We build, hire out and maintain hands-on exhibits for science centres. We need a battery-driven Mars rover with a solar deck and a camera mast, which visitors steer by radio around an indoor yard.

1. Quantity: two a year, repairable in our own workshop.
2. Looks: it must read as a solar planetary rover at a glance. The solar cells may be mock.
3. Size: it passes a hatch 800 mm wide and 900 mm high, is at most 1,300 mm long, and turns on the spot within a 1.5 m circle.
4. Mass: at most 35 kg, for a two-person lift.
5. Ground: ramps of 8 degrees, with ridges 20 mm high and hollows 12 mm deep under any one corner. It must not lose its drive there.
6. Top speed: between 0.25 and 0.35 m/s.
7. Power: 25.6 V, to suit our chargers, and eight hours at an average of 45 W.
8. Rocks: they carry passive tags 90 to 130 mm above the floor. The rover drives up to a rock, touches it, reads the tag and stops, pushing with no more than 60 N.
9. Safety: a lost radio link, a hung controller or a plugged-in charger must cut both drives. Staff beside the rover must be able to stop it by hand. The driver needs warning of obstacles near the corners.
10. Cameras: a forward view for driving, plus our own action camera (80 by 54 by 38 mm) and its video transmitter (48 by 20 by 100 mm). Both have 1/4-20 UNC sockets. The action camera must aim anywhere from level to 60 degrees down.
11. Handling: crews grab whatever stands highest. It must bear 80 N sideways without bending.
12. Environment: indoor and dry; IP 20 is enough.
13. Service: battery and electronics must be reachable with the mast in place.
14. Cost: a mid-priced exhibit. Spend on what visitors see and on what wears.

## Design

**What the yard demands**

1. **Load cases.** I size for the full 35 kg, or 343 N.
   - On the ramp, 343 × sin 8° = 48 N. With 5% rolling drag (17 N) that makes 65 N, or 65 × 0.125 / 2 = 4.1 N m at each of two 250 mm drive wheels.
   - When two corners hit their stops they carry half the weight, 86 N each. I double that for jolts, to 172 N. The stress this puts in arm and stem isn't shown here and has to be worked out.

**Turning in 1.5 m without scrubbing**

2. **Two drive wheels amidships, four casters at the corners.**
   - Four driven wheels on a 500 mm wheelbase must slide sideways to turn. At a grip of 0.7 that takes 0.7 × 343 × 0.25 = 60 N m, about 8 N m at each wheel.
   - With the drive axle at one end, the far end swings about 1 m out, which breaks the circle.
   - With the axle in the middle, the farthest point is the front boom at 0.66 m.

3. **Drive train.**
   - Each wheel has a 24 V, 50 W gearmotor. 3,000 rpm through 130:1 gives 23 rpm, or 0.30 m/s. It is rated at 5 N m, with a 10 N m peak.
   - An Oldham coupling good for 13 N m turns a 15 mm stub axle, so the gearbox carries no wheel load.
   - The axle's two 6002 bearings have their centres 13.5 mm inboard and 3.5 mm outboard of the tyre's middle. The load therefore falls between them.
   - A 6 mm drive plate doubles each side wall and holds motor and bearing housing in line.

**Keeping the drive wheels on the ground**

4. **A sprung arm at each corner.**
   - Casters fixed to the body would leave the drive wheels hanging in a hollow.
   - A parallelogram would keep the swivel upright, but needs four pivots a corner. I use one 5 mm stainless plate on one pivot, and accept that the swivel tilts with it.
   - The arm moves 14° up and 10° down. The worst tyre is the one swung nearest the pivot, 95 mm from it. It still rises 25 mm and drops 15 mm.

5. **Soft springs.**
   - Each has 2.5 mm wire, 24.5 mm mean diameter and 17 coils, so about 1.5 N/mm. Pressed 16 mm, it gives 25 N.
   - On an 86 mm lever that is 2.1 N m, or 14 N at the stem. With the corner's own weight, four casters take roughly 105 N and the drive wheels keep the rest.
   - Threaded collars set the preload. The damper's own ends are the stops.

6. **Twin-tyre casters.**
   - Two 110 mm tyres stand either side of one milled leg, so on level ground the leg isn't bent sideways.
   - The stem stands 153 mm from the pivot. The swinging tyres then pass the tub's corner by 7 mm.
   - A nylon washer, pressed by a 35 N wave spring, damps flutter.

**A body that looks the part and opens**

7. **Riveted tub, plated deck.**
   - The tub is folded from 2 mm 5052 aluminium, 590 by 364 by 188 mm. Rivets avoid weld distortion in thin sheet.
   - A 4 mm windowed frame carries a 1.5 mm skin, 700 mm across at its widest. Hall light would yield well under 1 W, so the cells are painted strips.
   - The skin is slotted from the mast to its front edge. It lifts and draws off to the rear with the mast standing.

8. **Mast and cameras.**
   - The mast is a 28 by 1.5 mm tube. 80 N at the head's top, 520 mm above the flange, gives 42 N m on 785 mm³, or 53 MPa; 6061-T6 yields at about 240 MPa.
   - A printed head holds the forward camera and the radio. A split clamp carries the action camera on a hand-set tilt from 0 to 70° down, and the transmitter behind.

**Touching a rock gently**

9. **A sprung boom with the tag reader in its head.**
   - A rigid bumper would pass on the drives' stalled push: 2 × 10 / 0.125 = 160 N.
   - The boom gives 45 mm on two springs of about 0.29 N/mm each. Pressed 86 mm at full stroke, they push with 50 N together.
   - A proximity switch trips after 5 mm. Stopping 35 kg in the remaining 40 mm needs 0.3² / (2 × 0.04) = 1.1 m/s², or 2.5 N m a wheel. Down the ramp, 48 N more makes that 5.5 N m, within the 10 N m peak. Each 10 ms of delay in switch and bridge costs 3 mm of stroke: to be timed.

**Power and stopping**

10. **Battery.** 25.6 V × 20 Ah = 512 Wh, against 45 × 8 = 360 Wh.

11. **One contactor feeds both motor bridges.**
    - Its coil runs through two stop buttons, a break contact in the charge socket and a transistor held on by a watchdog. Any one of them cuts the drives.
    - The button under the deck's left edge is about 540 mm from the right edge, too far for staff on that side. The second one therefore faces aft on the mast, 440 mm above the floor and about 300 mm in from either edge. A printed slit collar clamps it there.
    - When the contactor opens, a 10 ohm resistor brakes the motors.

12. **Corner sensing and cables.**
    - Eight infrared sensors look out from under the arm tips. Their leads follow the arms and loop under the pivots.
    - The mast's leads run up inside the tube; those of the action camera and transmitter come out just under the head. The stop button's lead leaves through the tube's aft face, which a sideways pull doesn't strain. The tag reader's lead runs through a hollow boom rod.

**Making two a year**

No mould or press tool pays at this number.
- Tub, trays and strap: laser-cut and folded at a 2 mm inside radius.
- Deck frame, skin and drive plates: laser-cut flat, then milled, drilled or tapped where needed.
- Arms: laser-cut 304 plate, welded to a turned boss and stem. The boss is reamed after welding.
- Posts, axles, hubs, mast socket and flange: turned from 303 or 6061 bar.
- Caster legs: milled, with both bearing seats bored in one set-up.
- Rims, mast head, boom body and clamps: sintered PA12. Threads are metal inserts, nuts or tapping screws.
- Pivot and rod bushes: turned acetal, which runs dry.
- Bought: gearmotors, couplings, tyres, dampers, bearings, battery, cameras, computer, switchgear and fasteners.

**Assembly**

1. Build the boom into the front wall. Stand walls and bulkheads on the floor, put the cross bars in before the left side closes, then rivet.
2. Lower in the motors on their plates. Add axles and wheels.
3. Hang the arms with their casters. Fit coil-overs and arch plates.
4. Fit the left stop button, charge socket, isolator, electronics tray and battery.
5. Screw down the deck frame with mast socket and flange. Add mast, second stop button, clamp, camera and head.
6. Slide on the skin. Set the spring collars on scales.

For service, 16 screws free the skin. With its strap off, the 115 by 265 mm battery then lifts through a 210 by 300 mm window. The strap's two screws sit partly under the window's edge and need a ball-ended key.

**Check against the brief**

- Quantity and workshop repair: met; no moulds or press tools, and the main units are screwed in.
- Looks: met, with deck, mast and head; the cells are mock.
- Size: met as drawn; about 1,170 long, 700 wide and 812 mm high, turning in 1.33 m. The rear bumper has 1,300 − 1,170 = 130 mm to fit in.
- Mass: estimated at 27 kg. A build some kilos heavier would still pass; to be weighed.
- Ramp: 4.1 N m needed, 5 rated; grip to be tested.
- Ridges and hollows: travel met with the body level, at 25 and 15 mm against 20 and 12. On the ramp it falls short: 48 N acting some 0.2 m up, against about 0.5 N/mm at each of four stems, leans the body by 12 mm or more there, so a corner can reach its stop. Whether the drive wheels still grip then must be calculated before release; if not, the arms need more travel. Climbing to be tested.
- Speed: met, 0.30 m/s.
- Supply and eight hours: met by calculation, before the holding brakes. Their two coils may draw (512 − 360) / 8 = 19 W together: to be checked.
- Tag reading, and 50 N of push plus bush friction: to be tested. Beside the boom the push can reach 160 N: missed.
- Drive cut-off: met in the circuit; to be proved on the first rover.
- Hand stop: missed on a ramp, where the rover creeps on. Buttons are provided for both sides; reach to be tested.
- Corner warning: provided; sensor range to be tested.
- Camera aim: met, 0 to 70°. The forward view passes a smoked pane: to be tested.
- 80 N on the head: tube met, at 53 of 240 MPa; the printed neck and the deck joint are to be tested.
- IP 20: to be tested; the floor has 5 mm vent slots.
- Access with the mast in place: met, but a few screws under the deck frame's ribs need a ball-ended key.
- Cost: not costed; parts and hours must be priced, and the buyer asked what sum "mid-priced" means.

**Creeping, shoving and nipping**

The model below still has these three weak spots and none of their cures. No rover goes into the yard until all three are built in.
- There is no holding brake. With the drives cut on a ramp the rover creeps, at an estimated 0.1 m/s. Each motor needs a spring-applied brake that closes when the contactor opens and holds well over 48 × 0.125 / 2 = 3.0 N m at the wheel. With it the gearmotor must stay within 160 mm, or the second one won't go in past the first; the rated 5 N m at 23 rpm is only 12 W, so a shorter motor than the 50 W one should do, to be checked with its maker.
- The boom is 130 mm wide, so off-centre obstacles rely on the corner sensors. The rest of the front, and the whole rear, need sprung bumpers at whose touch the bridges brake, as with the boom, and then let the rover only drive away; the travel that keeps their push under 60 N has to be worked out.
- The wheel arch stands as little as 6 mm from the tread and can nip a finger. Staff must press stop before touching the rover. A fixed guard must keep fingers out of that gap, and unscrew for a wheel change. The tread runs into the gap at the arch's ends, beside the moving coil-overs; how the guard closes those has to be worked out. The caster tyres, which swing past the tub's corner with 7 mm to spare, can nip as well: that corner needs a guard too, or the stems must stand farther out.

design.py (build123d, millimetres) builds the pieces and their assembly, and ends with product, the parts list, where each made piece names the folder of its shop programs. Its other words: bodies: what moves as one, the first standing still; joins: how the copies of a body hold; joints: a tree, each at 0 in the pose drawn; stops: copies that meet at the end of a range; loops: pins that close a linkage; rolls: how it runs on the floor; springs: their two ends; cables: drawn only; order: each copy with the way it comes from, and how far; show: about six seconds of the product at work; along: threaded on before the wire is fixed; yearly: how many are made in a year; spec: the ratings, loads, sizes and flows of such a product; drives: what moves each axis; tools: tool points with their payload. Part 1 of 4:

FILE: design.py
"""Exhibit Mars rover: two driven wheels, four sprung casters, a mock solar deck, a camera mast and a contact boom.

+x points to the rear, +y to the rover's right; the origin lies on the floor under the drive axle.
"""

import math

from build123d import *


SIDES = (1, -1)  # right, left
CORNERS = ((1, 1), (1, -1), (-1, 1), (-1, -1))  # rear right, rear left, front right, front left
UP, DOWN, AFT, FORE, RIGHT, LEFT = (0, 0, 1), (0, 0, -1), (1, 0, 0), (-1, 0, 0), (0, 1, 0), (0, -1, 0)
ON_FLOOR = (Align.CENTER, Align.CENTER, Align.MIN)
HANGING = (Align.CENTER, Align.CENTER, Align.MAX)

# Metric fasteners, by thread size
PITCH = {2.5: 0.45, 3: 0.5, 4: 0.7, 5: 0.8, 6: 1.0, 8: 1.25}
CLEAR = {2.5: 2.9, 3: 3.4, 4: 4.5, 5: 5.5, 6: 6.6}
SUNK = {4: 8.96, 5: 11.2, 6: 13.44}  # ISO 10642 heads
CLINCH_HOLE = {4: 5.4, 5: 6.4}
STANDOFF_HOLE, STANDOFF_H = 4.2, 8
RIVET_HOLE = 4.1
TAPPING_PILOT, TAPPING_CLEAR, SMALL_PILOT = 2.3, 3.3, 1.7  # for 2.9 and 2.2 mm screws
BEARING_PRESS = 0.01  # a seat is so much under its outer ring (N7)
TRIPOD_THREAD, TRIPOD_REACH, TRIPOD_DEPTH = 6.35, 4.5, 5.5  # 1/4-20 UNC; the screw's reach and the socket's depth by ISO 1222

# Tub
SHEET, BEND_R, FLANGE_LEG = 2, 2, 18
FOLD = SHEET + BEND_R
EDGE_BREAK = 0.2  # brushed onto the cut edges of the tub's panels and the cell strips
TUB_FRONT, TUB_REAR, TUB_HALF, TUB_BOTTOM, TUB_TOP = -293, 297, 182, 85, 273
TUB_IN, TUB_MID, TUB_WEB = TUB_HALF - SHEET, (TUB_BOTTOM + TUB_TOP) / 2, TUB_TOP - TUB_BOTTOM - 2 * FOLD
FLOOR_Z = TUB_BOTTOM + SHEET
FLOOR_TOP = FLOOR_Z + SHEET
SIDE_END, STRIP_ANGLE, STRIP_LEG, STRIP_RIVET = 286, 10, 48, 18  # the angled rear corners
LIP_HALF, LIP_LEG = 124, 16
END_FLANGE_HALF = 156
SEAM = 14  # outer face to a row of rivets
SEAM_Y, FRONT_SEAM_X, REAR_SEAM_X = TUB_HALF - SEAM, TUB_FRONT + SEAM, TUB_REAR - SEAM
SEAM_ZS = (120, 172, 224)
BULKHEAD_X, BULKHEAD_LEG, BULKHEAD_FLANGE, BULKHEAD_TOP_HALF, BULKHEAD_NUT_Y = 160, 62, (168, 254), 70, 36
BULKHEAD_SIDE_RIVETS = ((BULKHEAD_X + SEAM, 176), (215, 176), (BULKHEAD_X + SEAM, 240))
BULKHEAD_FOOT_YS = (-120, -40, 40, 120)
CABLE_WINDOW_Y, CABLE_WINDOW_Z, CABLE_WINDOW = 105, 128, (110, 44)
FLOOR_RIVETS = [
    *[(x, s * SEAM_Y) for s in SIDES for x in range(-270, 271, 60)],
    *[(FRONT_SEAM_X, y) for y in BULKHEAD_FOOT_YS],
    *[(s * (BULKHEAD_X + SEAM), y) for s in SIDES for y in BULKHEAD_FOOT_YS],
]
VENT_XS, VENT_LENGTH, VENT_WIDTH, VENT_PITCH, VENT_COUNT = (-212, -90), 44, 5, 14, 12  # inlet and outlet in the floor
GROMMET_X, GROMMET_Z, GROMMET_HOLE = 178, 119, 20
CROSS_BAR_D, BAR_SPIGOT_D, BAR_SPIGOT_L, BAR_FLAT = 16, 12, 5, 5  # the flat counts from the axis

# Deck
FRAME_T, SKIN_T, CELL_T = 4, 1.5, 0.5
DECK_CHAMFER = 0.3  # the frame's and the skin's cut edges are chamfered so much on both faces
SKIN_SLOT = 30  # passes the mast
SKIN_Z = TUB_TOP + FRAME_T
DECK_Z = SKIN_Z + SKIN_T
CELL_Z = DECK_Z + CELL_T / 2
DECK_HALF = ((-297, 46, 2), (-319, 43, 2), (-285, 282, 3), (240, 350, 3), (326, 133, 3), (299, 108, 3))  # x, y, corner radius
DECK_SCREWS = [(x, s * y) for s in SIDES for x, y in ((-295, 103), (-277, 228), (-268, 153), (-65, 55), (171, 90), (259, 254), (272, 148), (301, 152))]
CELL_W, CELL_GAP, WING_SPLAY, WING_CORNER = 68, 2, 7, (239, 336)
WING_CELL, LONG_CELL, SHORT_CELL = 508, 541, 98
CELL_REAR, CENTRE_CELL, CENTRE_TONGUE = 291, 336, 105
FRAME_WINDOWS = (
    ((-152, -150), (-78, -150), (-78, 150), (-152, 150)),
    ((-52, -150), (158, -150), (158, 150), (-52, 150)),
    ((184, -146), (258, -132), (258, 132), (184, 146)),
)
WING_WINDOWS = (
    ((-256, 50), (-168, 50), (-168, 146), (-256, 138)),
    ((-256, 186), (-96, 186), (-96, 286), (-262, 264)),
    ((-80, 186), (80, 186), (80, 238), (-80, 238)),
    ((-80, 268), (80, 268), (80, 308), (-80, 288)),
    ((96, 186), (256, 186), (226, 328), (96, 311)),
)

# Drive: y of each face on the right side
WHEEL_D, TYRE_W, WHEEL_Y = 250, 84, 238
AXLE_Z = WHEEL_D / 2
TREAD_ROWS, TREAD_DEPTH, TREAD_GAP = 48, 3, 5
RIM_R, RIM_LIP_R, RIM_WALL, RIM_W, RIM_LIP, RIM_HUB_R, RIM_HUB_T, SPOKES, SPOKE_W = 90, 94, 4, 80, 3, 32, 12, 6, 19
RING_T, RING_BORE, RING_PCD, RING_BOSS = 5, 150, 162, 11  # the loose inboard lip
PLATE_T, PLATE_HALF, PLATE_Z = 6, 140, (91, 242)
PLATE_Y = TUB_IN - PLATE_T
PLATE_SCREWS = [(s * 127, z) for s in SIDES for z in (104, 193)]
MOTOR_D, MOTOR_L, MOTOR_PILOT, MOTOR_PCD, MOTOR_SHAFT, MOTOR_SHAFT_L = 52, 160, 32, 42, 12, 20
MOTOR_RPM, GEAR_RATIO = 3000, 130
COUPLING_D, COUPLING_L, COUPLING_HUB_L, TENON_W, TENON_H = 30, 33, 10, 8, 5  # Oldham
COUPLING_Y = PLATE_Y + MOTOR_SHAFT_L - COUPLING_HUB_L
SPIGOT_D, SPIGOT_DEPTH, HOUSING_D, HOUSING_FLANGE, HOUSING_T, HOUSING_PCD, HOUSING_END = 56, 2, 42, 80, 6, 68, 246
AXLE_BEARING = (15, 32, 9)  # 6002
AXLE_SPACER_L, HUB_NOSE, AXLE_COLLAR = 8, 2, 20
AXLE_BEARING_YS = (HOUSING_END - 2 * AXLE_BEARING[2] - AXLE_SPACER_L, HOUSING_END - AXLE_BEARING[2])
AXLE_Y = COUPLING_Y + COUPLING_L - COUPLING_HUB_L
HUB_Y, HUB_FLANGE, HUB_T, HUB_BOSS, HUB_PCD = HOUSING_END + HUB_NOSE, 68, 8, 26, 50
RIM_Y = HUB_Y + HUB_T
CAP_Y, CAP_D, CAP_T = RIM_Y + RIM_HUB_T, 38, 4
AXLE_L = CAP_Y - 1 - AXLE_Y
HUB_KEY, COUPLING_KEY = (5, 14, 3), (4, 8, 2.5)  # DIN 6885 width, length, depth in the shaft
COUPLING_SEAT = (COUPLING_KEY[0], 2 * COUPLING_HUB_L, COUPLING_KEY[2])  # centred on the axle's end, so that it runs out there
HUB_KEY_Y, COUPLING_KEY_Y = HUB_Y + 9, AXLE_Y + COUPLING_KEY[1] / 2

# Wheel arch and coil-overs
POST_X, POST_Z, POST_D, EYE_BORE, EYE_W, SLEEVE_D = 113, 226, 14, 8, 10, 12
ARCH_Y, ARCH_R, ARCH_LOBE = 264, 131, 15
ARCH_HOLES = ((86, 247, 26), (58, 254, 10))  # x, z, diameter
ARCH_NUT_X, ARCH_NUT_Y = 70, ARCH_Y + SHEET - SEAM
DAMPER_Y, DAMPER_D, DAMPER_ROD, SEAT_D, SEAT_Z, COLLAR_D, COLLAR_T = 239, 20, 5, 29, 16, 30, 6
PISTON_Z, PISTON_D, PISTON_T = 90, 15, 6
ARM_SPRING = dict(wire=2.5, outer=27, active_coils=17, free_length=126, fitted_length=110)
FRAME_SCREWS = [
    *[(x, s * SEAM_Y) for s in SIDES for x in (-240, -80, 80, 240)],
    *[(x, s * 70) for x in (FRONT_SEAM_X, REAR_SEAM_X) for s in SIDES],
    *[(a * ARCH_NUT_X, s * ARCH_NUT_Y) for s in SIDES for a in SIDES],
    *[(a * (BULKHEAD_X + SEAM), s * BULKHEAD_NUT_Y) for a, s in CORNERS],
]

# Corner arms: places in the arm count from its pivot
PIVOT_X, PIVOT_Z, ARM_Y, ARM_T, ARM_L, ARM_ROOT_R = 242, 122, 220, 5, 153, 26  # long enough for the caster tyres to swing clear of the tub
ARM_BUMP, ARM_DROOP = 14, 10  # the drive wheels keep their load at the foot of a 10 degree slope
ARM_EYE, ARM_LUG_R = (24, 84), 9
ARM_HOLES = ((38, 46, 41), (88, 68, 34), (124, 69, 16))
BOSS_D, BOSS_HEAD, BOSS_HEAD_T, BOSS_L = 26, 36, 4, 28
BOSS_Y = ARM_Y + ARM_T / 2 + BOSS_HEAD_T - BOSS_L
PIVOT_D, BUSH_D, BUSH_FLANGE, BUSH_T, BUSH_L, END_PLAY = 12, 16, 22, 1.5, 10, 0.3
PIVOT_END = BOSS_Y + BOSS_L + BUSH_T + END_PLAY
STEM_X, STEM_D, STEM_WAIST, STEM_TOP = PIVOT_X + ARM_L, 10, 13, 206
TIP_Z, TIP_T, TIP_TURN, TIP_APEX, TIP_BASE, TIP_HALF, TIP_BAR = 175, 5, 27, -17, 78, 114, 20
TIP_SCREWS = [(TIP_BASE - TIP_BAR / 2, s * 45) for s in SIDES]
HOLDER_H, HOLDER_HALF, SENSOR_X, SENSOR_L, SENSOR_H = 18, 60, 68, 22, 14
DAMPER_RUN, DAMPER_RISE = PIVOT_X + ARM_EYE[0] - POST_X, PIVOT_Z + ARM_EYE[1] - POST_Z
DAMPER_L = math.hypot(DAMPER_RUN, DAMPER_RISE)

# Casters
CASTER_D, CASTER_W, CASTER_HALF, TRAIL = 110, 40, 28, 51
CASTER_Z = CASTER_D / 2
CASTER_TURNS = (58, 52, -50, -33)  # the way each one trails
LEG_T, KNUCKLE_W, KNUCKLE_BACK, KNUCKLE_R, KNUCKLES = 8, 32, 16, 6, ((98, 115), (125, 147))
LEG_HOLES = ((37, 123, 18), (TRAIL, 101, 16), (TRAIL + 1, 78, 12))
LEG_SHOULDER, LEG_MOUTH, LEG_WAY = 4, 19, 23.5  # the lower bearing drops through the way to its seat
LOWER_BEARING, UPPER_BEARING, WHEEL_BEARING = (10, 22, 6), (10, 26, 8), (6, 13, 5)  # 6900, 6000 and 686
STEM_SPACER_L, NYLON_T, STEM_CAP_T = 29, 2.5, 5
WAVE_SPRING = (20, 15.2, 2.7)  # outside, bore and working height; 6.3 high when free, so 35 N and 0.09 N m of drag
SWIVEL_ZS = (KNUCKLES[0][0] + LEG_SHOULDER, KNUCKLES[0][0] + LEG_SHOULDER + LOWER_BEARING[2] + STEM_SPACER_L)
LEG_STEP_Z = SWIVEL_ZS[0] + LOWER_BEARING[2] + 1
STEM_Z = SWIVEL_ZS[1] + UPPER_BEARING[2]
STEM_CAP_NOSE = LEG_SHOULDER + NYLON_T + WAVE_SPRING[2]
CASTER_GROOVES, CASTER_GROOVE_W = range(-45, 46, 18), 1  # degrees from the tyre's crown
CASTER_HUB_D, CASTER_SEAT_D, CASTER_HUB_W, CASTER_LIP, CASTER_RECESS = 42, 36, 28, 2.5, 2
CASTER_SPOKES, CASTER_SPOKE_W, CASTER_WINDOW, CASTER_WINDOW_DEPTH, CASTER_DRILL = 8, 2.2, (8.5, 16.2), 5, 6
CASTER_AXLE_D = 8
CASTER_BEARING_YS = (CASTER_HALF - CASTER_HUB_W / 2, CASTER_HALF + CASTER_HUB_W / 2 - CASTER_RECESS - WHEEL_BEARING[2])
CASTER_AXLE_HALF = CASTER_BEARING_YS[1] + WHEEL_BEARING[2] + 0.3

# Mast and head: places in the head count from the top of the mast
MAST_X, MAST_D, MAST_WALL, MAST_TOP = -221, 28, 1.5, 720
MAST_FLANGE, MAST_FLANGE_T, MAST_BOSS, MAST_BOSS_H, MAST_PCD = 75, 5.5, 42, 15.5, 58
MAST_EXIT_Z, MAST_STOP_Z, STOP_LEAD, SMALL_GROMMET_HOLE = 690, 440, 35, 8  # the stop button's lead leaves so far below it
MAST_HOLES = ((LEFT, MAST_EXIT_Z), (RIGHT, MAST_EXIT_Z), (AFT, MAST_STOP_Z - STOP_LEAD))  # for the leads
SOCKET_D, SOCKET_H, SOCKET_T, SOCKET_DEPTH, SOCKET_WAY = 36, 68, 8, 63, 24
MAST_FOOT = TUB_TOP - SOCKET_DEPTH
HEAD_X, HEAD_L, HEAD_W, HEAD_H, HEAD_RIM, HEAD_TRAY_T, HEAD_WALL = -29, 120, 180, 88, 7, 4, 2.5
HEAD_FRONT = HEAD_X - HEAD_L / 2
NECK_W, NECK_H, NECK_LUG = 44, 20, 6
CHIN_BACK, CHIN_DROP, CHIN_ANGLE, CHIN_WINDOW, CHIN_WINDOW_YS, CHIN_WINDOW_Z = -30, 27, 16, (28, 14), (-32, 58), -12
LENS_Y, LENS_Z, LENS_D, LENS_HOOD, LENS_HOOD_OUT, PANE_T = -42, 59, 44, 64, 8, 2
HEAD_BOSS_X, HEAD_BOSS_Z, HEAD_BOSS_D, HEAD_BOSS_OUT = -32, 29, 32, 6
TRIM_Y, TRIM_ZS, TRIM_RIB, HOOD_TRIM_Y = 79, range(20, 81, 12), 4, 26  # rows of black screw heads
CHIN_TRIM = [(HEAD_FRONT + 14, z) for z in (-6, -12, -18)] + [(CHIN_BACK - 5, -6)]
HEAD_VENT_X, HEAD_VENT_Y, HEAD_VENT = -2, -52, (22, 3)  # slots under the head
HEAD_SCREWS = [(x, s * 81) for x in (-20, 10) for s in SIDES]
HEAD_CAMERA_WALL, HEAD_CAMERA, HEAD_CAMERA_SCREW = -36, (40, 26, 22), 14  # body across and long, lens long
RADIO_AT, RADIO_EARS = (-4, 50), 27

# Camera mount: places count from the clamp's middle
CLAMP_Z, CLAMP_H, CLAMP_SLIT, CLAMP_HALF, CLAMP_SCREW_Y, CLAMP_BAR, CLAMP_LUG = 558, 22, 1, 27, 20, 83, 58
HINGE_X, FINGER_R, TONGUE_W, FINGER_W, CAMERA_TILT = -40, 9, 8, 5, 65
CAMERA, CAMERA_Y, CAMERA_Z, CAMERA_WALL, CAMERA_SCREW_Y = (38, 80, 54), -14, 30, 3, -34
CAMERA_PLUG_ZS, CAMERA_DOWN, TILT_STOP = (15, 39), 70, 3  # the lowest aim, and the height of the ledge that stops it
SENDER, SENDER_X, SENDER_Z = (20, 48, 100), 48, 32

# Stop button on the mast: places count from the mast's axis, on the button's level
STOP_PANEL, STOP_WALL, STOP_CUP, STOP_ROOM = 76, 5, 40, 31
STOP_BACK, STOP_FLOOR, STOP_LEAD_X = 17, 24, 28.5  # the cup's back, its floor inside and its hole for the lead
STOP_LUG, STOP_LUG_HALF, STOP_SCREW_X = 30, 12, -22

# Camera screws
CAMERA_SCREW_L, SENDER_SCREW_L = CAMERA_WALL + TRIPOD_REACH, CLAMP_H / 2 + SENDER_Z + TRIPOD_REACH

# Boom: places count from the front wall, on the rods' level
BOOM_Z, ROD_Y, ROD_D, ROD_BORE = 112, 38, 8, 4
BOOM_STROKE = 45
BLOCK_L, BLOCK_W, BLOCK_H, BLOCK_FLARE = 112, 66, 28, 60
BLOCK_HEEL, BLOCK_TONGUE = 20, (46, 14, 4)
GUIDE_L, GUIDE_W, TIE_Y, STOP_BOSS = 28, 100, 16, 10
ROD_BUSH_D, ROD_BUSH_L, ROD_BUSH_FLANGE, ROD_BUSH_T, ROD_WAY = 12, 14, 16, 2, 10
BOOM_SPRING = dict(wire=1.0, outer=11.5, active_coils=26, free_length=166, fitted_length=125)
HEX_AF, HEX_L, HEX_STUB, ROD_THREAD_L, ROD_COLLAR = 16, 35, 18, 14, (16, 8)
SPRING_X = -(BLOCK_L + GUIDE_L + ROD_BUSH_T)
HEX_X = SPRING_X - BOOM_SPRING["fitted_length"]
COLLAR_X, ROD_TAIL = STOP_BOSS - BLOCK_L, -2
ROD_L = ROD_TAIL - HEX_X + ROD_THREAD_L
PROBE_X, PROBE_NECK, PROBE_L, PROBE_W, PROBE_H, PROBE_LID_T, PROBE_WEB = HEX_X - HEX_L, 25, 32, 130, 70, 8, 10
PROBE_SCREWS = [(s * x, t * y) for s in SIDES for t in SIDES for x, y in ((14, 27), (43, 24))] + [(s * 57, 0) for s in SIDES]
LID_SPOT = 1  # the screw heads stand proud of the lid
BACKING_SCREW_Y, BACKING_SCREW_Z = 40, 137
BLOCK_SPIGOT = 13  # locates the block, and lines the hole for the switch's lead
SWITCH, SWITCH_END = (8, 8, 22), 7  # along the rod, deep and high; its screw and its lead lie so far from its middle
SWITCH_X = COLLAR_X + ROD_COLLAR[1] / 2

# Electrics, all
BATTERY, BATTERY_X, STRAP_W, STRAP_SCREW_Y = (115, 265, 140), 96, 40, 148
HANDLE_X, HANDLE, HANDLE_BAR = 38, (12, 110, 34), 8
BATTERY_Z = FLOOR_TOP + SHEET
TRAY_Z, TRAY_X, TRAY_HALF, PILLAR_D = 170, (-152, 26), 142, 10
TRAY_TOP = TRAY_Z + SHEET
PILLARS = [(x, s * 128) for x in (-140, -42) for s in SIDES]
BOARD, BOARD_AT, BOARD_HOLES = (140, 96, 1.6), (-62, -70), [(a * 65, b * 43) for a in SIDES for b in SIDES]
SENSOR_SOCKETS = [(x, s * 41) for pair in ((-12, -24), (-36, -48)) for s in SIDES for x in pair]
BOARD_SOCKETS = {
    "battery": (61, 24), "contactor": (61, 0), "converters": (61, -24), "right motor": (36, 40), "left motor": (36, -40),
    "right encoder": (14, 41), "left encoder": (14, -41), "stop": (-63, -24), "boom": (-63, 24), "usb": (-66, 0),
    **{f"sensor {k}": place for k, place in enumerate(SENSOR_SOCKETS, 1)},
}
OUTLET_SHIFTS = (6, -6)  # the two converters' sockets, along the board's edge
COMPUTER, COMPUTER_AT, COMPUTER_HOLES = (85, 56, 1.6), (-95, 17), [(a * 29 + 10, b * 24.5) for a in SIDES for b in SIDES]
CONVERTERS, CONVERTER_EARS = ((-92, 68), (-92, 104)), 30
CONTACTOR_AT, CONTACTOR_EARS, RESISTOR_AT, RESISTOR_EARS, EAR_T = (0, 20), 22, (-34, 20), 30, 3
FUSE_AT, CHARGE_FUSE_AT, FUSE_EARS = (0, 95), (-26, 95), 30
UNIT_SCREWS = [
    *[(x + s * CONVERTER_EARS, y) for x, y in CONVERTERS for s in SIDES],
    *[(x, y + s * ears) for (x, y), ears in (
        (CONTACTOR_AT, CONTACTOR_EARS), (RESISTOR_AT, RESISTOR_EARS), (FUSE_AT, FUSE_EARS), (CHARGE_FUSE_AT, FUSE_EARS)) for s in SIDES],
]
FAN, FAN_T, FAN_Y, FAN_Z, FAN_HOLES = 60, 15, 95, 208, [(a * 25, b * 25) for a in SIDES for b in SIDES]
PANEL_D, PANEL_L, PANEL_X, PANEL_Z = 22, 36, 198, 151
STOP_AT, CHARGE_AT, ISOLATOR_AT = (-249, 249), (-PANEL_X, PANEL_Z), (PANEL_X, PANEL_Z)  # x and z on the left side
STALK_D, STALK_L, STALK_NOSE, STALK_WAY, STALK_THREAD = 28, 48, 10, 12, 18


def sin(degrees):
    return math.sin(math.radians(degrees))


def cos(degrees):
    return math.cos(math.radians(degrees))


def at(point, way=UP, x=None):
    """A place whose z axis points along way."""
    return Location(Plane(point, x_dir=x, z_dir=way))


def circle_of(pcd, count=4, start=45):
    return [(pcd / 2 * cos(start + 360 * k / count), pcd / 2 * sin(start + 360 * k / count)) for k in range(count)]


def outline(corners):
    """A face from (x, y) corners; a third number rounds that corner."""
    face = Face(Wire.make_polygon([c[:2] for c in corners]))
    for x, y, r in (c for c in corners if len(c) > 2):
        face = face.fillet_2d(r, [face.vertices().sort_by_distance((x, y, 0))[0]])
    return face if face.normal_at().Z > 0 else -face


def half_section(*corners):
    """The half section of a round piece from (diameter, z) corners; a third number chamfers that corner."""
    points, spots = [], [Vector(c[0] / 2, 0, c[1]) for c in corners]
    for k, (corner, spot) in enumerate(zip(corners, spots)):
        beside = (spots[k - 1], spots[(k + 1) % len(spots)])
        points += [spot + (other - spot).normalized() * corner[2] for other in beside] if len(corner) > 2 else [spot]
    return Face(Wire.make_polygon(points))


def ring(outer, bore, low, high, edge=0):
    """The half section of a plain ring, with broken edges."""
    broken = (edge,) if edge else ()
    return half_section((bore, low, *broken), (outer, low, *broken), (outer, high, *broken), (bore, high, *broken))


def flange(root, out, up, width, leg=FLANGE_LEG, angle=90):
    """Folds a flange on. root: the middle of the web's edge, inside; out: the way the web runs; up: the way it folds."""
    with BuildSketch(Plane(root, x_dir=out, z_dir=Vector(out).cross(Vector(up)))) as section:
        with BuildLine():
            inner = CenterArc((0, BEND_R), BEND_R, -90, angle)
            outer = CenterArc((0, BEND_R), FOLD, -90, angle)
            run = (inner % 1) * leg
            Polyline(inner @ 1, inner @ 1 + run, outer @ 1 + run, outer @ 1)
            Line(inner @ 0, outer @ 0)
        make_face()
    extrude(section.sketch, width / 2, both=True)


def break_edges(sheet, size, longer=50):
    """Chamfers a folded sheet's long cut edges on both faces; size 0 leaves them square, as they are cut."""
    if size:  # the short edges beside the bends are brushed too, but drawn square
        rims = [face for face in sheet.faces().filter_by(GeomType.PLANE) if 2 * face.area < SHEET * face.outer_wire().length]
        chamfer([edge for rim in rims for edge in rim.edges() if edge.length > longer], size)


def holes(places, d, depth=8):
    with Locations(*places):
        Hole(d / 2, depth)


def sunk_holes(places, d, depth=8):
    """Clearance holes for ISO 10642 screws; each place's z points out of the metal."""
    drop = (SUNK[d] - CLEAR[d]) / 2
    cutter = Solid.revolve(half_section((0, 0), (SUNK[d], 0), (CLEAR[d], -drop), (CLEAR[d], -depth), (0, -depth)), 360, Axis.Z)
    with Locations(*places):
        add(cutter, mode=Mode.SUBTRACT)


def pilot_depth(d, depth):
    return depth + 3 * PITCH[d]


def tapped_holes(places, d, depth):
    """Blind threads, with the tap drill's run-on and point; each place's z points out of the metal."""
    core, floor = d - PITCH[d], -pilot_depth(d, depth)
    point = core / 2 / math.tan(math.radians(70))
    cutter = Solid.revolve(half_section((0, 0), (d, 0), (d, -depth), (core, -depth), (core, floor), (0, floor - point)), 360, Axis.Z)
    with Locations(*places):
        add(cutter, mode=Mode.SUBTRACT)


def insert_holes(places, d, length):
    """Seats for heat-set inserts, with room for the screw's tip."""
    holes(places, d + 1, length + 3)


# ---------------------------------------------------------------- tub

def strip_rivets(side):
    """Rivet places on an angled rear corner, facing out."""
    out, along = Vector(cos(STRIP_ANGLE), side * sin(STRIP_ANGLE)), Vector(sin(STRIP_ANGLE), -side * cos(STRIP_ANGLE))
    return [at(Vector(SIDE_END, side * (TUB_HALF - FOLD), z) + out * FOLD + along * STRIP_RIVET, out) for z in SEAM_ZS]


def on_side(points, side=1, y=TUB_HALF):
    """Places on a side wall, from (x, z), facing out."""
    return [at((x, side * y, z), (0, side, 0), (-side, 0, 0)) for x, z in points]


def level(points, z, way=UP):
    return [at((x, y, z), way) for x, y in points]


def both_ends(points):
    return [(s * x, z) for s in SIDES for x, z in points]


SIDE_RIVETS = [(FRONT_SEAM_X, z) for z in SEAM_ZS] + both_ends(BULKHEAD_SIDE_RIVETS)


def make_floor(edge=EDGE_BREAK):
    half, front, lip = TUB_HALF - FOLD - 0.5, TUB_FRONT + FOLD + 0.5, TUB_REAR - BEND_R
    right = [(front, half), (SIDE_END - 2, half), (lip - 2, LIP_HALF + 4), (lip - 2, LIP_HALF), (lip, LIP_HALF)]
    with BuildPart() as floor:
        with BuildSketch(Plane.XY.offset(FLOOR_Z)):
            add(outline(right + [(x, -y) for x, y in reversed(right)]))
            with Locations(*[(x, 0) for x in VENT_XS]), GridLocations(0, VENT_PITCH, 1, VENT_COUNT):
                SlotOverall(VENT_LENGTH, VENT_WIDTH, mode=Mode.SUBTRACT)
        extrude(amount=SHEET)
        flange((lip, 0, FLOOR_TOP), AFT, UP, 2 * LIP_HALF, LIP_LEG)
        holes(level(FLOOR_RIVETS, FLOOR_Z), RIVET_HOLE)
        holes(level(PILLARS, FLOOR_Z), CLEAR[4])
        holes(level([(BATTERY_X, s * STRAP_SCREW_Y) for s in SIDES], FLOOR_Z), CLINCH_HOLE[5])
        break_edges(floor, edge, VENT_LENGTH / 2)
    return floor.part


def make_right_side(edge=EDGE_BREAK):
    length, middle = SIDE_END - TUB_FRONT, (SIDE_END + TUB_FRONT) / 2
    with BuildPart() as side:
        with Locations((middle, TUB_IN + SHEET / 2, TUB_MID)):
            Box(length, SHEET, TUB_WEB)
        for s in SIDES:
            flange((middle - 1, TUB_IN, TUB_MID + s * TUB_WEB / 2), (0, 0, s), LEFT, length - 2)
        flange((SIDE_END, TUB_IN, TUB_MID), AFT, LEFT, TUB_WEB - 4, STRIP_LEG, 90 - STRIP_ANGLE)
        holes(on_side(SIDE_RIVETS) + strip_rivets(1) + level([p for p in FLOOR_RIVETS if p[1] == SEAM_Y], TUB_BOTTOM), RIVET_HOLE, 3)
        holes(level([p for p in FRAME_SCREWS if p[1] == SEAM_Y], TUB_TOP), CLINCH_HOLE[4])
        holes(on_side(PLATE_SCREWS), CLEAR[5])
        holes(on_side([(x, AXLE_Z + z) for x, z in circle_of(HOUSING_PCD)]), CLEAR[5] + 0.5)
        holes(on_side([(0, AXLE_Z)]), SPIGOT_D + 1)
        holes(on_side(both_ends([(POST_X, POST_Z)])), CLEAR[6])
        with BuildSketch(Plane.XZ.offset(-TUB_HALF)):  # D-holes, which keep the cross bars from turning
            with Locations(*both_ends([(PIVOT_X, PIVOT_Z)])):
                Circle(BAR_SPIGOT_D / 2 + 0.1)
                with Locations((0, BAR_FLAT + 0.1)):
                    Rectangle(BAR_SPIGOT_D, 2, align=(Align.CENTER, Align.MIN), mode=Mode.SUBTRACT)
        extrude(amount=SHEET, mode=Mode.SUBTRACT)
        holes(on_side(both_ends([(GROMMET_X, GROMMET_Z)])), GROMMET_HOLE)
        break_edges(side, edge)
    return side.part


def make_left_side(edge=EDGE_BREAK):
    with BuildPart() as side:
        add(make_right_side(edge))
        mirror(about=Plane.XZ, mode=Mode.REPLACE)
        holes(on_side([STOP_AT, CHARGE_AT, ISOLATOR_AT], -1), PANEL_D + 0.3)
    return side.part


def on_front(points, x=TUB_FRONT, way=FORE):
    """Places on a cross wall, from (y, z)."""
    return [at((x, y, z), way) for y, z in points]


TIE_HOLES, ROD_HOLES = ([(s * y, BOOM_Z) for s in SIDES] for y in (TIE_Y, ROD_Y))
BACKING_SCREWS = [(s * BACKING_SCREW_Y, BACKING_SCREW_Z) for s in SIDES]


def make_front_wall(edge=EDGE_BREAK):
    inside, half = TUB_FRONT + SHEET, TUB_IN - FOLD
    with BuildPart() as wall:
        with Locations((TUB_FRONT + SHEET / 2, 0, TUB_MID)):
            Box(SHEET, 2 * half, TUB_WEB)
        for s in SIDES:
            flange((inside, 0, TUB_MID + s * TUB_WEB / 2), (0, 0, s), AFT, 2 * END_FLANGE_HALF)
            flange((inside, s * half, TUB_MID), (0, s, 0), AFT, TUB_WEB - 6)
            holes(on_side(SIDE_RIVETS[: len(SEAM_ZS)], s), RIVET_HOLE)
        holes(level([p for p in FLOOR_RIVETS if p[0] == FRONT_SEAM_X], TUB_BOTTOM), RIVET_HOLE)
        holes(level([p for p in FRAME_SCREWS if p[0] == FRONT_SEAM_X], TUB_TOP), CLINCH_HOLE[4])
        holes(on_front(BACKING_SCREWS), CLEAR[5])
        holes(on_front(TIE_HOLES), CLEAR[6])
        holes(on_front(ROD_HOLES), ROD_WAY)
        holes(on_front([(0, BOOM_Z)]), BLOCK_SPIGOT + 0.6)
        break_edges(wall, edge)
    return wall.part


def make_rear_wall(edge=EDGE_BREAK):
    inside = TUB_REAR - SHEET
    half = TUB_HALF - FOLD + ((SIDE_END - TUB_REAR + FOLD) * cos(STRIP_ANGLE) - SHEET) / sin(STRIP_ANGLE)
    with BuildPart() as wall:
        with Locations((inside + SHEET / 2, 0, TUB_MID + 1)):
            Box(SHEET, 2 * half, TUB_WEB - 2)
        flange((inside, 0, TUB_TOP - FOLD), UP, FORE, 2 * LIP_HALF)
        for s in SIDES:
            flange((inside, s * half, TUB_MID), (0, s, 0), FORE, TUB_WEB - 4, STRIP_LEG - 2, STRIP_ANGLE)
            holes(strip_rivets(s), RIVET_HOLE)
        holes(level([p for p in FRAME_SCREWS if p[0] == REAR_SEAM_X], TUB_TOP), CLINCH_HOLE[4])
        break_edges(wall, edge)
    return wall.part


def make_bulkhead():
    """Drawn as the rear one; the front one is the same, turned round, carries the fan and props the deck behind the mast."""
    inside, half, low, high = BULKHEAD_X + SHEET, TUB_IN - FOLD, FLOOR_TOP + FOLD, TUB_TOP - FOLD
    with BuildPart() as bulkhead:
        with BuildSketch(Plane.YZ.offset(BULKHEAD_X)):
            with Locations((0, (low + high) / 2)):
                Rectangle(2 * half, high - low)
            with Locations(*[(s * CABLE_WINDOW_Y, CABLE_WINDOW_Z) for s in SIDES]):
                RectangleRounded(*CABLE_WINDOW, 12, mode=Mode.SUBTRACT)
            with Locations((0, CABLE_WINDOW_Z + 23)):
                RectangleRounded(80, 90, 12, mode=Mode.SUBTRACT)
            with Locations(*[(s * FAN_Y, FAN_Z) for s in SIDES]):
                Circle(FAN / 2 - 2, mode=Mode.SUBTRACT)
        extrude(amount=SHEET)
        flange((inside, 0, low), DOWN, AFT, 2 * END_FLANGE_HALF)
        flange((inside, 0, high), UP, AFT, 2 * BULKHEAD_TOP_HALF)
        for s in SIDES:
            flange((inside, s * half, sum(BULKHEAD_FLANGE) / 2), (0, s, 0), AFT, BULKHEAD_FLANGE[1] - BULKHEAD_FLANGE[0], BULKHEAD_LEG)
            holes(on_side(BULKHEAD_SIDE_RIVETS, s), RIVET_HOLE)
        holes(level([(BULKHEAD_X + SEAM, y) for y in BULKHEAD_FOOT_YS], FLOOR_TOP), RIVET_HOLE)
        holes(level([p for p in FRAME_SCREWS if p[0] == BULKHEAD_X + SEAM], TUB_TOP), CLINCH_HOLE[4])
        holes(on_front([(FAN_Y + y, FAN_Z + z) for y, z in FAN_HOLES], BULKHEAD_X), CLEAR[4])
    return bulkhead.part


CROSS_BAR_THREAD, BAR_END = 18, TUB_IN + BAR_SPIGOT_L


def make_cross_bar():
    """Each spigot passes a side wall and centres a pivot post."""
    half = [(CROSS_BAR_D, TUB_IN), (BAR_SPIGOT_D - 0.06, TUB_IN), (BAR_SPIGOT_D - 0.06, BAR_END, 0.8), (0, BAR_END)]
    with BuildPart() as bar:
        revolve(half_section(*half, *[(d, -z, *edge) for d, z, *edge in reversed(half)]), Axis.Z)
        with Locations(*[(BAR_FLAT, 0, s * (TUB_IN + BAR_SPIGOT_L / 2)) for s in SIDES]):
            Box(2, BAR_SPIGOT_D, BAR_SPIGOT_L, align=(Align.MIN, Align.CENTER, Align.CENTER), mode=Mode.SUBTRACT)
        tapped_holes([at((0, 0, s * BAR_END), (0, 0, s)) for s in SIDES], 6, CROSS_BAR_THREAD)
    return bar.part


def from_axle(points):
    return [(x, z - AXLE_Z) for x, z in points]


def make_drive_plate():
    """Doubles a side wall; its two bores set the gearmotor and the axle housing in line."""
    low, high = (z - AXLE_Z for z in PLATE_Z)
    with BuildPart() as plate:
        with BuildSketch():
            with Locations((0, (low + high) / 2)):
                RectangleRounded(2 * PLATE_HALF, high - low, 8)
            with Locations(*both_ends([(80, 30)])):
                RectangleRounded(62, 96, 14, mode=Mode.SUBTRACT)
            with Locations((0, 74)):
                RectangleRounded(70, 56, 14, mode=Mode.SUBTRACT)
        extrude(amount=PLATE_T)
        holes([(0, 0, PLATE_T)], MOTOR_PILOT)
        holes([(0, 0, PLATE_T)], SPIGOT_D, SPIGOT_DEPTH)
        sunk_holes(level(circle_of(MOTOR_PCD, start=0), PLATE_T - SPIGOT_DEPTH), 4)
        holes(circle_of(HOUSING_PCD) + from_axle(PLATE_SCREWS), 5)
        holes(from_axle(both_ends([(POST_X, POST_Z)])), CLEAR[6])
    return plate.part


def make_arch_plate():
    """Stands over a tyre, carries the outer ends of two damper posts and props the deck's wing."""
    post, top, half = Vector(POST_X, POST_Z - AXLE_Z), TUB_TOP - FOLD - AXLE_Z, POST_X + ARCH_LOBE
    heel = post + Vector(-ARCH_LOBE * sin(35), -ARCH_LOBE * cos(35))
    spring_line = Vector(ARCH_R * cos(62), ARCH_R * sin(62))
    with BuildPart() as arch:
        with BuildSketch():
            with BuildLine():
                RadiusArc((0, ARCH_R), spring_line, ARCH_R)
                Line(spring_line, heel)
                RadiusArc(heel, (half, post.Y), -ARCH_LOBE)
                Polyline((half, post.Y), (half, top), (0, top))
                mirror(about=Plane.YZ)
            make_face()
        extrude(amount=SHEET)
        flange((0, top, 0), RIGHT, DOWN, 2 * half)
        for x, z, d in ARCH_HOLES:
            holes(from_axle(both_ends([(x, z)])), d)
        holes(from_axle(both_ends([(POST_X, POST_Z)])), CLEAR[5])
        holes([at((s * ARCH_NUT_X, top + FOLD, ARCH_NUT_Y - ARCH_Y), RIGHT) for s in SIDES], CLINCH_HOLE[4], 3)
    return arch.part


def make_backing_plate():
    """Leads the boom's bending moment up to the front wall's top flange; x is the rover's y, y its z."""
    with BuildPart() as plate:
        with BuildSketch():
            half, top = GUIDE_W / 2 + 2, BACKING_SCREW_Z + 11
            right = [(half, BOOM_Z - BLOCK_HEEL, 6), (half, top, 6), (26, top, 8), (12, TUB_TOP - 10, 6)]
            add(outline(right + [(-y, z, r) for y, z, r in reversed(right)]))
        extrude(amount=PLATE_T)
        holes(BACKING_SCREWS, 5)
        holes(TIE_HOLES, 6)
        holes(ROD_HOLES, ROD_WAY)
        holes([(0, BOOM_Z)], BLOCK_SPIGOT + 1)
    return plate.part


# ---------------------------------------------------------------- deck

MAST_SCREWS = [(MAST_X + x, y) for x, y in circle_of(MAST_PCD)]


def deck_outline():
    return outline([*DECK_HALF, *[(x, -y, r) for x, y, r in reversed(DECK_HALF)]])


def make_deck_frame():
    with BuildPart() as frame:
        with BuildSketch():
            add(deck_outline())
            for window in FRAME_WINDOWS + WING_WINDOWS + tuple([(x, -y) for x, y in w] for w in WING_WINDOWS):
                add(outline([(x, y, 10) for x, y in window]), mode=Mode.SUBTRACT)
        extrude(amount=FRAME_T)
        holes([(MAST_X, 0)], MAST_D + 2)
        holes(DECK_SCREWS, 4)
        holes(MAST_SCREWS, CLEAR[5])
        sunk_holes(level(FRAME_SCREWS, FRAME_T), 4)
    return frame.part


def make_deck_skin():
    """It lifts over the mast's flange and draws off to the rear, with the mast in place."""
    with BuildPart() as skin:
        with BuildSketch():
            add(deck_outline())
            with Locations((MAST_X, 0)):
                Circle((MAST_FLANGE + 1.5) / 2, mode=Mode.SUBTRACT)
                Rectangle(2 * MAST_FLANGE, SKIN_SLOT, align=(Align.MAX, Align.CENTER), mode=Mode.SUBTRACT)
        extrude(amount=SKIN_T)
        holes(DECK_SCREWS, CLEAR[4] + 0.3)
    return skin.part


def cell_strip(corners, edge):
    """A mock solar cell strip, with its edges rounded on both faces; edge 0 leaves them square, as they are cut."""
    with BuildPart() as strip:
        extrude(outline(corners), CELL_T / 2, both=True)
        if edge:
            fillet(strip.edges().filter_by(Plane.XY), edge)
    return strip.part


def plain_strip(length, width=CELL_W):
    """Its corners, from the middle of its rear end."""
    return [(0, -width / 2), (0, width / 2), (-length, width / 2), (-length, -width / 2)]


def make_wing_cell_strip(edge=EDGE_BREAK):
    return cell_strip(plain_strip(WING_CELL), edge)


def make_long_cell_strip(edge=EDGE_BREAK):
    return cell_strip(plain_strip(LONG_CELL), edge)


def make_short_cell_strip(edge=EDGE_BREAK):
    return cell_strip(plain_strip(SHORT_CELL, CELL_W / 2), edge)


def make_centre_cell_strip(edge=EDGE_BREAK):
    step, tip = -CENTRE_CELL, -CENTRE_CELL - CENTRE_TONGUE
    return cell_strip([(0, 0), (0, CELL_W), (step, CELL_W), (step, CELL_W / 2), (tip, CELL_W / 2), (tip, 0)], edge)


# ---------------------------------------------------------------- drive

AXLE_FLOAT = 0.15  # the housing's shoulder is so much shorter than the spacer, so that the hub's screw doesn't load the balls


def make_axle_housing():
    """z counts from the side wall's outer face."""
    seat, width = AXLE_BEARING[1] - BEARING_PRESS, AXLE_BEARING[2]
    nose, end = -SHEET - SPIGOT_DEPTH + 0.5, HOUSING_END - TUB_HALF
    inner, outer = (y - TUB_HALF for y in AXLE_BEARING_YS)
    with BuildPart() as housing:
        revolve(half_section(
            (seat + 2, nose, 0.5), (SPIGOT_D - 0.04, nose, 0.5), (SPIGOT_D - 0.04, 0), (HOUSING_FLANGE, 0, 0.5), (HOUSING_FLANGE, HOUSING_T, 0.5),
            (HOUSING_D + 6, HOUSING_T), (HOUSING_D, HOUSING_T + 3), (HOUSING_D, end, 1), (seat, end, 0.5), (seat, outer), (seat - 4, outer),
            (seat - 4, inner + width + AXLE_FLOAT), (seat, inner + width + AXLE_FLOAT), (seat, inner), (seat + 2, inner - 2)), Axis.Z)
        holes(circle_of(HOUSING_PCD), CLEAR[5])
    return housing.part


def keyway(key, z, radius):
    """Cuts a DIN 6885 seat into a shaft's +x side."""
    width, length, depth = key
    with BuildSketch(Plane((radius - depth, 0, z), x_dir=UP, z_dir=AFT)) as seat:
        SlotOverall(length, width)
    extrude(seat.sketch, depth + 1, mode=Mode.SUBTRACT)


AXLE_THREAD = 15


def make_stub_axle():
    bore, collar = AXLE_BEARING[0], AXLE_BEARING_YS[0] - AXLE_Y
    with BuildPart() as axle:
        revolve(half_section(
            (0, 0), (MOTOR_SHAFT - 0.02, 0, 0.5), (MOTOR_SHAFT - 0.02, collar - 2.5), (AXLE_COLLAR, collar - 2.5, 0.3), (AXLE_COLLAR, collar, 0.3),
            (bore, collar), (bore, AXLE_L, 0.5), (0, AXLE_L)), Axis.Z)
        tapped_holes([(0, 0, AXLE_L)], 6, AXLE_THREAD)
        keyway(HUB_KEY, HUB_KEY_Y - AXLE_Y, bore / 2)
        keyway(COUPLING_SEAT, 0, MOTOR_SHAFT / 2)
    return axle.part


def spacer(outer, bore, length):
    with BuildPart() as tube:
        revolve(ring(outer, bore, 0, length, 0.3), Axis.Z)
    return tube.part


def make_axle_spacer():
    return spacer(AXLE_COLLAR, AXLE_BEARING[0] + 0.2, AXLE_SPACER_L)


HUB_BORE, HUB_KEYWAY = AXLE_BEARING[0] + 0.02, AXLE_BEARING[0] / 2 + 2.3


def make_wheel_hub():
    """Its nose bears on the outer bearing's inner ring."""
    end = CAP_Y - HUB_Y
    with BuildPart() as hub:
        revolve(half_section(
            (HUB_BORE, -HUB_NOSE, 0.5), (AXLE_COLLAR + 2, -HUB_NOSE, 0.3), (AXLE_COLLAR + 2, 0), (HUB_FLANGE, 0, 0.5), (HUB_FLANGE, HUB_T, 0.5),
            (HUB_BOSS, HUB_T),
            (HUB_BOSS, end, 0.5), (HUB_BORE, end, 0.5)), Axis.Z)
        Box(HUB_KEYWAY, HUB_KEY[0], 2 * end, align=(Align.MIN, Align.CENTER, Align.CENTER), mode=Mode.SUBTRACT)
        sunk_holes(level(circle_of(HUB_PCD), 0, DOWN), 6, HUB_T)
    return hub.part


def make_hub_cap():
    with BuildPart() as cap:
        revolve(half_section((0, 0), (CAP_D, 0, 0.3), (CAP_D, CAP_T, 1), (0, CAP_T)), Axis.Z)
        sunk_holes([(0, 0, CAP_T)], 6)
    return cap.part


RING_SCREWS, RING_Y = circle_of(RING_PCD, SPOKES, 0), WHEEL_Y - RIM_W / 2 + RIM_LIP
TYRE_SQUEEZE = 1  # each lip presses so far into the tyre's bead, which carries the torque


def make_drive_rim():
    """z counts outward from the face that bears on the hub. The tyre slides on from the inboard side, where the rim ring closes the seat."""
    outer, inner = WHEEL_Y + RIM_W / 2 - RIM_Y, RING_Y - RIM_Y
    seat, lip, barrel, face = 2 * RIM_R, 2 * RIM_LIP_R, 2 * (RIM_R - RIM_WALL), RIM_HUB_T - 0.2
    with BuildPart() as rim:
        revolve(half_section(
            (HUB_BOSS + 0.4, 0, 0.8), (HUB_FLANGE + 2, 0), (barrel, 5), (barrel, inner), (seat, inner, 1),
            (seat, outer - RIM_LIP), (lip, outer - RIM_LIP), (lip, outer, 1), (barrel + 3, outer), (barrel, outer - 5), (2 * RIM_HUB_R, face),
            (HUB_BOSS + 0.4, face)), Axis.Z)
        with BuildSketch(Plane.XY.offset(-1)) as windows:
            Circle(barrel / 2 - 0.5)
            Circle(RIM_HUB_R, mode=Mode.SUBTRACT)
            with PolarLocations(RIM_R / 2, SPOKES):
                Rectangle(RIM_R, SPOKE_W, mode=Mode.SUBTRACT)
            fillet(windows.vertices(), 5)
        extrude(amount=outer + 2, mode=Mode.SUBTRACT)
        with BuildSketch(Plane.XY.offset(face - 2)):  # a flute along each spoke
            with PolarLocations((RIM_HUB_R + barrel / 2) / 2, SPOKES):
                SlotOverall(barrel / 2 - RIM_HUB_R - 8, SPOKE_W - 10)
        extrude(amount=outer, mode=Mode.SUBTRACT)
        holes(circle_of(HUB_PCD), 7, 10)  # M6 inserts
        with BuildSketch(Plane.XY.offset(inner)):  # a boss behind each spoke
            with PolarLocations(RING_PCD / 2, SPOKES):
                Circle(RING_BOSS / 2)
                Rectangle((barrel - RING_PCD) / 2 + 1, RING_BOSS, align=(Align.MIN, Align.CENTER))
        extrude(amount=14)
        insert_holes(level(RING_SCREWS, inner), 4, 6)
    return rim.part


def make_rim_ring():
    """The rim's inboard lip; z = 0 bears on the barrel's end, and the pilot enters between the bosses."""
    pilot = 2 * (RIM_R - RIM_WALL) - 0.5
    with BuildPart() as lip:
        revolve(half_section(
            (RING_BORE, -RING_T, 1), (2 * RIM_LIP_R, -RING_T, 1), (2 * RIM_LIP_R, 0), (pilot, 0), (pilot, 3, 0.8), (pilot - 6, 3), (pilot - 6, 0),
            (RING_BORE, 0)), Axis.Z)
        with PolarLocations(RING_PCD / 2, SPOKES):
            Box(RING_BOSS + 2, RING_BOSS + 0.6, 3, align=ON_FLOOR, mode=Mode.SUBTRACT)
        holes(RING_SCREWS, CLEAR[4])
    return lip.part


def make_drive_tyre():
    radius, half, seat = WHEEL_D / 2, TYRE_W / 2, RIM_W / 2 - RIM_LIP + TYRE_SQUEEZE
    with BuildPart() as tyre:
        with BuildSketch(Plane.XZ):
            wall = [(RIM_R + 0.05, seat), (RIM_LIP_R + 0.3, seat), (RIM_LIP_R + 0.3, half - 3), (RIM_LIP_R + 8, half, 12), (radius, half, 16)]
            add(outline(wall + [(r, -z, *rest) for r, z, *rest in reversed(wall)]))
            with Locations((radius, 0)), GridLocations(0, 14, 1, 4):
                Rectangle(2 * TREAD_DEPTH, TREAD_GAP, mode=Mode.SUBTRACT)
        revolve(axis=Axis.Z)
        with PolarLocations(radius + 1, TREAD_ROWS, 180 / TREAD_ROWS):
            Box(2 * TREAD_DEPTH + 3, TREAD_GAP, TYRE_W, mode=Mode.SUBTRACT)
    return tyre.part


def make_gearmotor():
    """Planetary gearbox, motor and encoder; z = 0 is the mounting face."""
    with BuildPart() as case:
        revolve(half_section(
            (MOTOR_SHAFT + 0.2, 1.8), (MOTOR_PILOT - 0.04, 1.8, 0.4), (MOTOR_PILOT - 0.04, 0), (MOTOR_D, 0, 0.5), (MOTOR_D, -66, 0.5), (MOTOR_D - 3, -66),
            (MOTOR_D - 3, 16 - MOTOR_L, 2), (40, 16 - MOTOR_L), (40, -MOTOR_L, 2), (0, -MOTOR_L), (0, -16), (MOTOR_SHAFT + 0.2, -16)), Axis.Z)
        holes(circle_of(MOTOR_PCD, start=0), 4, 10)
    return case.part


def make_gearmotor_output():
    width, _, depth = COUPLING_KEY
    with BuildPart() as shaft:
        revolve(half_section((0, -15.8), (MOTOR_SHAFT - 0.02, -15.8), (MOTOR_SHAFT - 0.02, MOTOR_SHAFT_L, 0.5), (0, MOTOR_SHAFT_L)), Axis.Z)
        with BuildSketch(Plane((MOTOR_SHAFT / 2 - depth, 0, MOTOR_SHAFT_L - 8), x_dir=UP, z_dir=AFT)):
            SlotOverall(14, width)
        extrude(amount=width)
    return shaft.part


def make_coupling_hub():
    """z = 0 is its back; the shaft ends at the foot of the tenon, and a set screw bears on the key."""
    with BuildPart() as hub:
        Cylinder(COUPLING_D / 2, COUPLING_HUB_L + TENON_H, align=ON_FLOOR)
        with Locations(*[(s * (COUPLING_D + TENON_W) / 2, 0, COUPLING_HUB_L) for s in SIDES]):
            Box(COUPLING_D, COUPLING_D, TENON_H, align=ON_FLOOR, mode=Mode.SUBTRACT)
        holes([(0, 0)], MOTOR_SHAFT, COUPLING_L)
        Box(MOTOR_SHAFT / 2 + 1.8, COUPLING_KEY[0], 2 * COUPLING_HUB_L, align=(Align.MIN, Align.CENTER, Align.CENTER), mode=Mode.SUBTRACT)
        holes([at((COUPLING_D / 2, 0, COUPLING_HUB_L / 2), AFT)], 4, 8)
    return hub.part


def make_coupling_disc():
    """Its two slots cross, so that it slides on each hub's tenon."""
    gap = COUPLING_L - 2 * COUPLING_HUB_L
    with BuildPart() as disc:
        Cylinder(COUPLING_D / 2, gap - 0.4)
        with Locations(Pos(0, 0, -gap / 2), Pos(0, 0, gap / 2) * Rot(0, 0, 90)):
            Box(COUPLING_D, TENON_W + 0.05, 2 * TENON_H + 0.4, mode=Mode.SUBTRACT)
    return disc.part

def make_hub_key():
    width, length, _ = HUB_KEY
    with BuildPart() as bar:
        with BuildSketch():
            SlotOverall(length, width)
        extrude(amount=width)
    return bar.part


def make_coupling_key():
    width, length, _ = COUPLING_KEY
    with BuildPart() as bar:
        Box(length, width, width, align=ON_FLOOR)
    return bar.part


# ---------------------------------------------------------------- corner arms

ARM_HEEL = TIP_Z + TIP_T - PIVOT_Z  # the edge that stands on the tip plate


def make_arm():
    """The origin is the pivot; x runs toward the stem, y up."""
    tip, eye = ARM_L - STEM_D / 2, Vector(ARM_EYE)
    back, belly = Vector(ARM_ROOT_R * cos(172), ARM_ROOT_R * sin(172)), Vector(ARM_ROOT_R * cos(-62), ARM_ROOT_R * sin(-62))
    with BuildPart() as arm:
        with BuildSketch() as plate:
            with BuildLine():
                ThreePointArc(back, (-7, 50), eye + (2, -4))
                ThreePointArc(eye + (2, -4), (80, 95), (tip, 80))
                Polyline((tip, 80), (tip, ARM_HEEL), (tip - 8, ARM_HEEL), (tip - 8, ARM_HEEL - 8))
                ThreePointArc((tip - 8, ARM_HEEL - 8), (88, 42), (56, 11))
                ThreePointArc((56, 11), (37, -9), belly)
                ThreePointArc(belly, (-ARM_ROOT_R * cos(50), -ARM_ROOT_R * sin(50)), back)
            make_face()
            with Locations(eye):
                Circle(ARM_LUG_R)
            fillet(plate.vertices().sort_by_distance(eye)[:2], 6)
        extrude(amount=ARM_T / 2, both=True)
        for x, y, d in ARM_HOLES:
            holes([(x, y)], d)
        holes([(0, 0)], BOSS_D + 0.2)
        holes([ARM_EYE], CLEAR[5])
    return arm.part


def make_arm_boss():
    neck = BOSS_L - BOSS_HEAD_T
    with BuildPart() as boss:
        revolve(half_section((BUSH_D, 0, 0.5), (BOSS_D, 0, 0.5), (BOSS_D, neck), (BOSS_HEAD, neck), (BOSS_HEAD, BOSS_L, 1), (BUSH_D, BOSS_L, 0.5)), Axis.Z)
    return boss.part


def bush(bore, outer, length, flange_d, flange_t):
    """A flanged bush; z = 0 is the face of the flange that seats."""
    with BuildPart() as sleeve:
        revolve(half_section((bore, -length, 0.3), (outer, -length, 0.5), (outer, 0), (flange_d, 0), (flange_d, flange_t), (bore, flange_t, 0.3)), Axis.Z)
    return sleeve.part


def make_pivot_bush():
    return bush(PIVOT_D + 0.05, BUSH_D + 0.09, BUSH_L, BUSH_FLANGE, BUSH_T)  # the bore closes by the press fit


POST_SOCKET = BAR_END - TUB_HALF + 0.5


def make_pivot_post():
    """z counts from the side wall's outer face."""
    shoulder, end, journal = BOSS_Y - BUSH_T - TUB_HALF, PIVOT_END - TUB_HALF, PIVOT_D - 0.1
    with BuildPart() as post:
        revolve(half_section(
            (CLEAR[6], POST_SOCKET), (BAR_SPIGOT_D, POST_SOCKET), (BAR_SPIGOT_D, 0, 0.4), (30, 0, 0.3), (30, 3), (BUSH_FLANGE, 7), (BUSH_FLANGE, shoulder, 0.3),
            (journal, shoulder), (journal, end, 0.5), (CLEAR[6], end)), Axis.Z)
    return post.part


STEM_THREAD = 12


def make_stem():
    """z = 0 is the shoulder that bears on the upper swivel bearing."""
    foot, ledge, top = SWIVEL_ZS[0] + 0.5 - STEM_Z, TIP_Z - STEM_Z, STEM_TOP - STEM_Z
    with BuildPart() as stem:
        revolve(half_section((0, foot), (STEM_D, foot, 0.5), (STEM_D, 0), (STEM_WAIST, 0), (STEM_WAIST, ledge), (STEM_D, ledge), (STEM_D, top, 0.8),
            (0, top)), Axis.Z)
        tapped_holes([at((0, 0, foot), DOWN)], 6, STEM_THREAD)
    return stem.part


def make_tip_plate():
    """The origin is the stem; x runs to the middle of the outer edge."""
    slope = math.degrees(math.atan2(TIP_HALF, TIP_BASE - TIP_APEX))
    apex, base = TIP_APEX + TIP_BAR / sin(slope), TIP_BASE - TIP_BAR
    half = (base - apex) * math.tan(math.radians(slope))
    with BuildPart() as plate:
        with BuildSketch():
            add(outline([(TIP_APEX, 0, 14), (TIP_BASE, -TIP_HALF, 9), (TIP_BASE, TIP_HALF, 9)]))
            add(outline([(apex, 0, 14), (base, -half, 6), (base, half, 6)]), mode=Mode.SUBTRACT)
        extrude(amount=TIP_T)
        holes([(0, 0)], STEM_D + 0.2)
        holes(TIP_SCREWS, CLEAR[4])
    return plate.part


def make_sensor_holder():
    """Hangs under the tip plate, with a sensor on each end."""
    front, back, cheek = TIP_BASE - 1, TIP_BASE - TIP_BAR - 3, 35
    right = [(front, HOLDER_HALF, 2), (back + 4, HOLDER_HALF), (back + 4, HOLDER_HALF - 7), (cheek, HOLDER_HALF - 7, 2), (cheek, HOLDER_HALF - 17, 2),
        (back, HOLDER_HALF - 24, 6)]
    with BuildPart() as holder:
        extrude(outline(right + [(x, -y, *r) for x, y, *r in reversed(right)]), -HOLDER_H)
        chamfer(holder.faces().sort_by(Axis.Z)[0].edges(), 1)
        insert_holes(TIP_SCREWS, 4, 6)
        holes([at((SENSOR_X, s * HOLDER_HALF, -SENSOR_H / 2), RIGHT) for s in SIDES], TAPPING_PILOT, 10)
    return holder.part


def make_sensor():
    """Infrared distance sensor: it looks along +x, and z = 0 is the face that it is screwed on by."""
    with BuildPart() as sensor:
        Box(14, SENSOR_H, SENSOR_L, align=ON_FLOOR)
        with BuildSketch(Plane.YZ.offset(7)):
            with Locations((0, 6), (0, SENSOR_L - 6)):
                Circle(4.5)
        extrude(amount=3)
        holes([(0, 0, 0)], TAPPING_CLEAR, SENSOR_L)
        holes([(0, 0, SENSOR_L)], 6.5, SENSOR_L - 5)
    return sensor.part


def make_sensor_plug():
    with BuildPart() as plug:
        with Locations((-15, 0, 0)):
            Box(16, 10, 13, align=ON_FLOOR)
        fillet(plug.edges().filter_by(Axis.X), 1)
    return plug.part


TIE_LOOP = 16


def make_cable_tie():
    with BuildPart() as tie:
        with BuildSketch():
            RectangleRounded(TIE_LOOP + 2, ARM_T + 2, 1)
            Rectangle(TIE_LOOP, ARM_T, mode=Mode.SUBTRACT)
            with Locations((-TIE_LOOP / 2 - 2.5, 0)):
                Rectangle(4, 4.5)
        extrude(amount=1.25, both=True)
    return tie.part


# ---------------------------------------------------------------- coil-overs

EYE_IN, EYE_OUT = DAMPER_Y - EYE_W / 2 - 0.2, DAMPER_Y + EYE_W / 2 + 0.2
POST_THREADS = ((6, 15), (5, 12))  # at the wall, at the arch
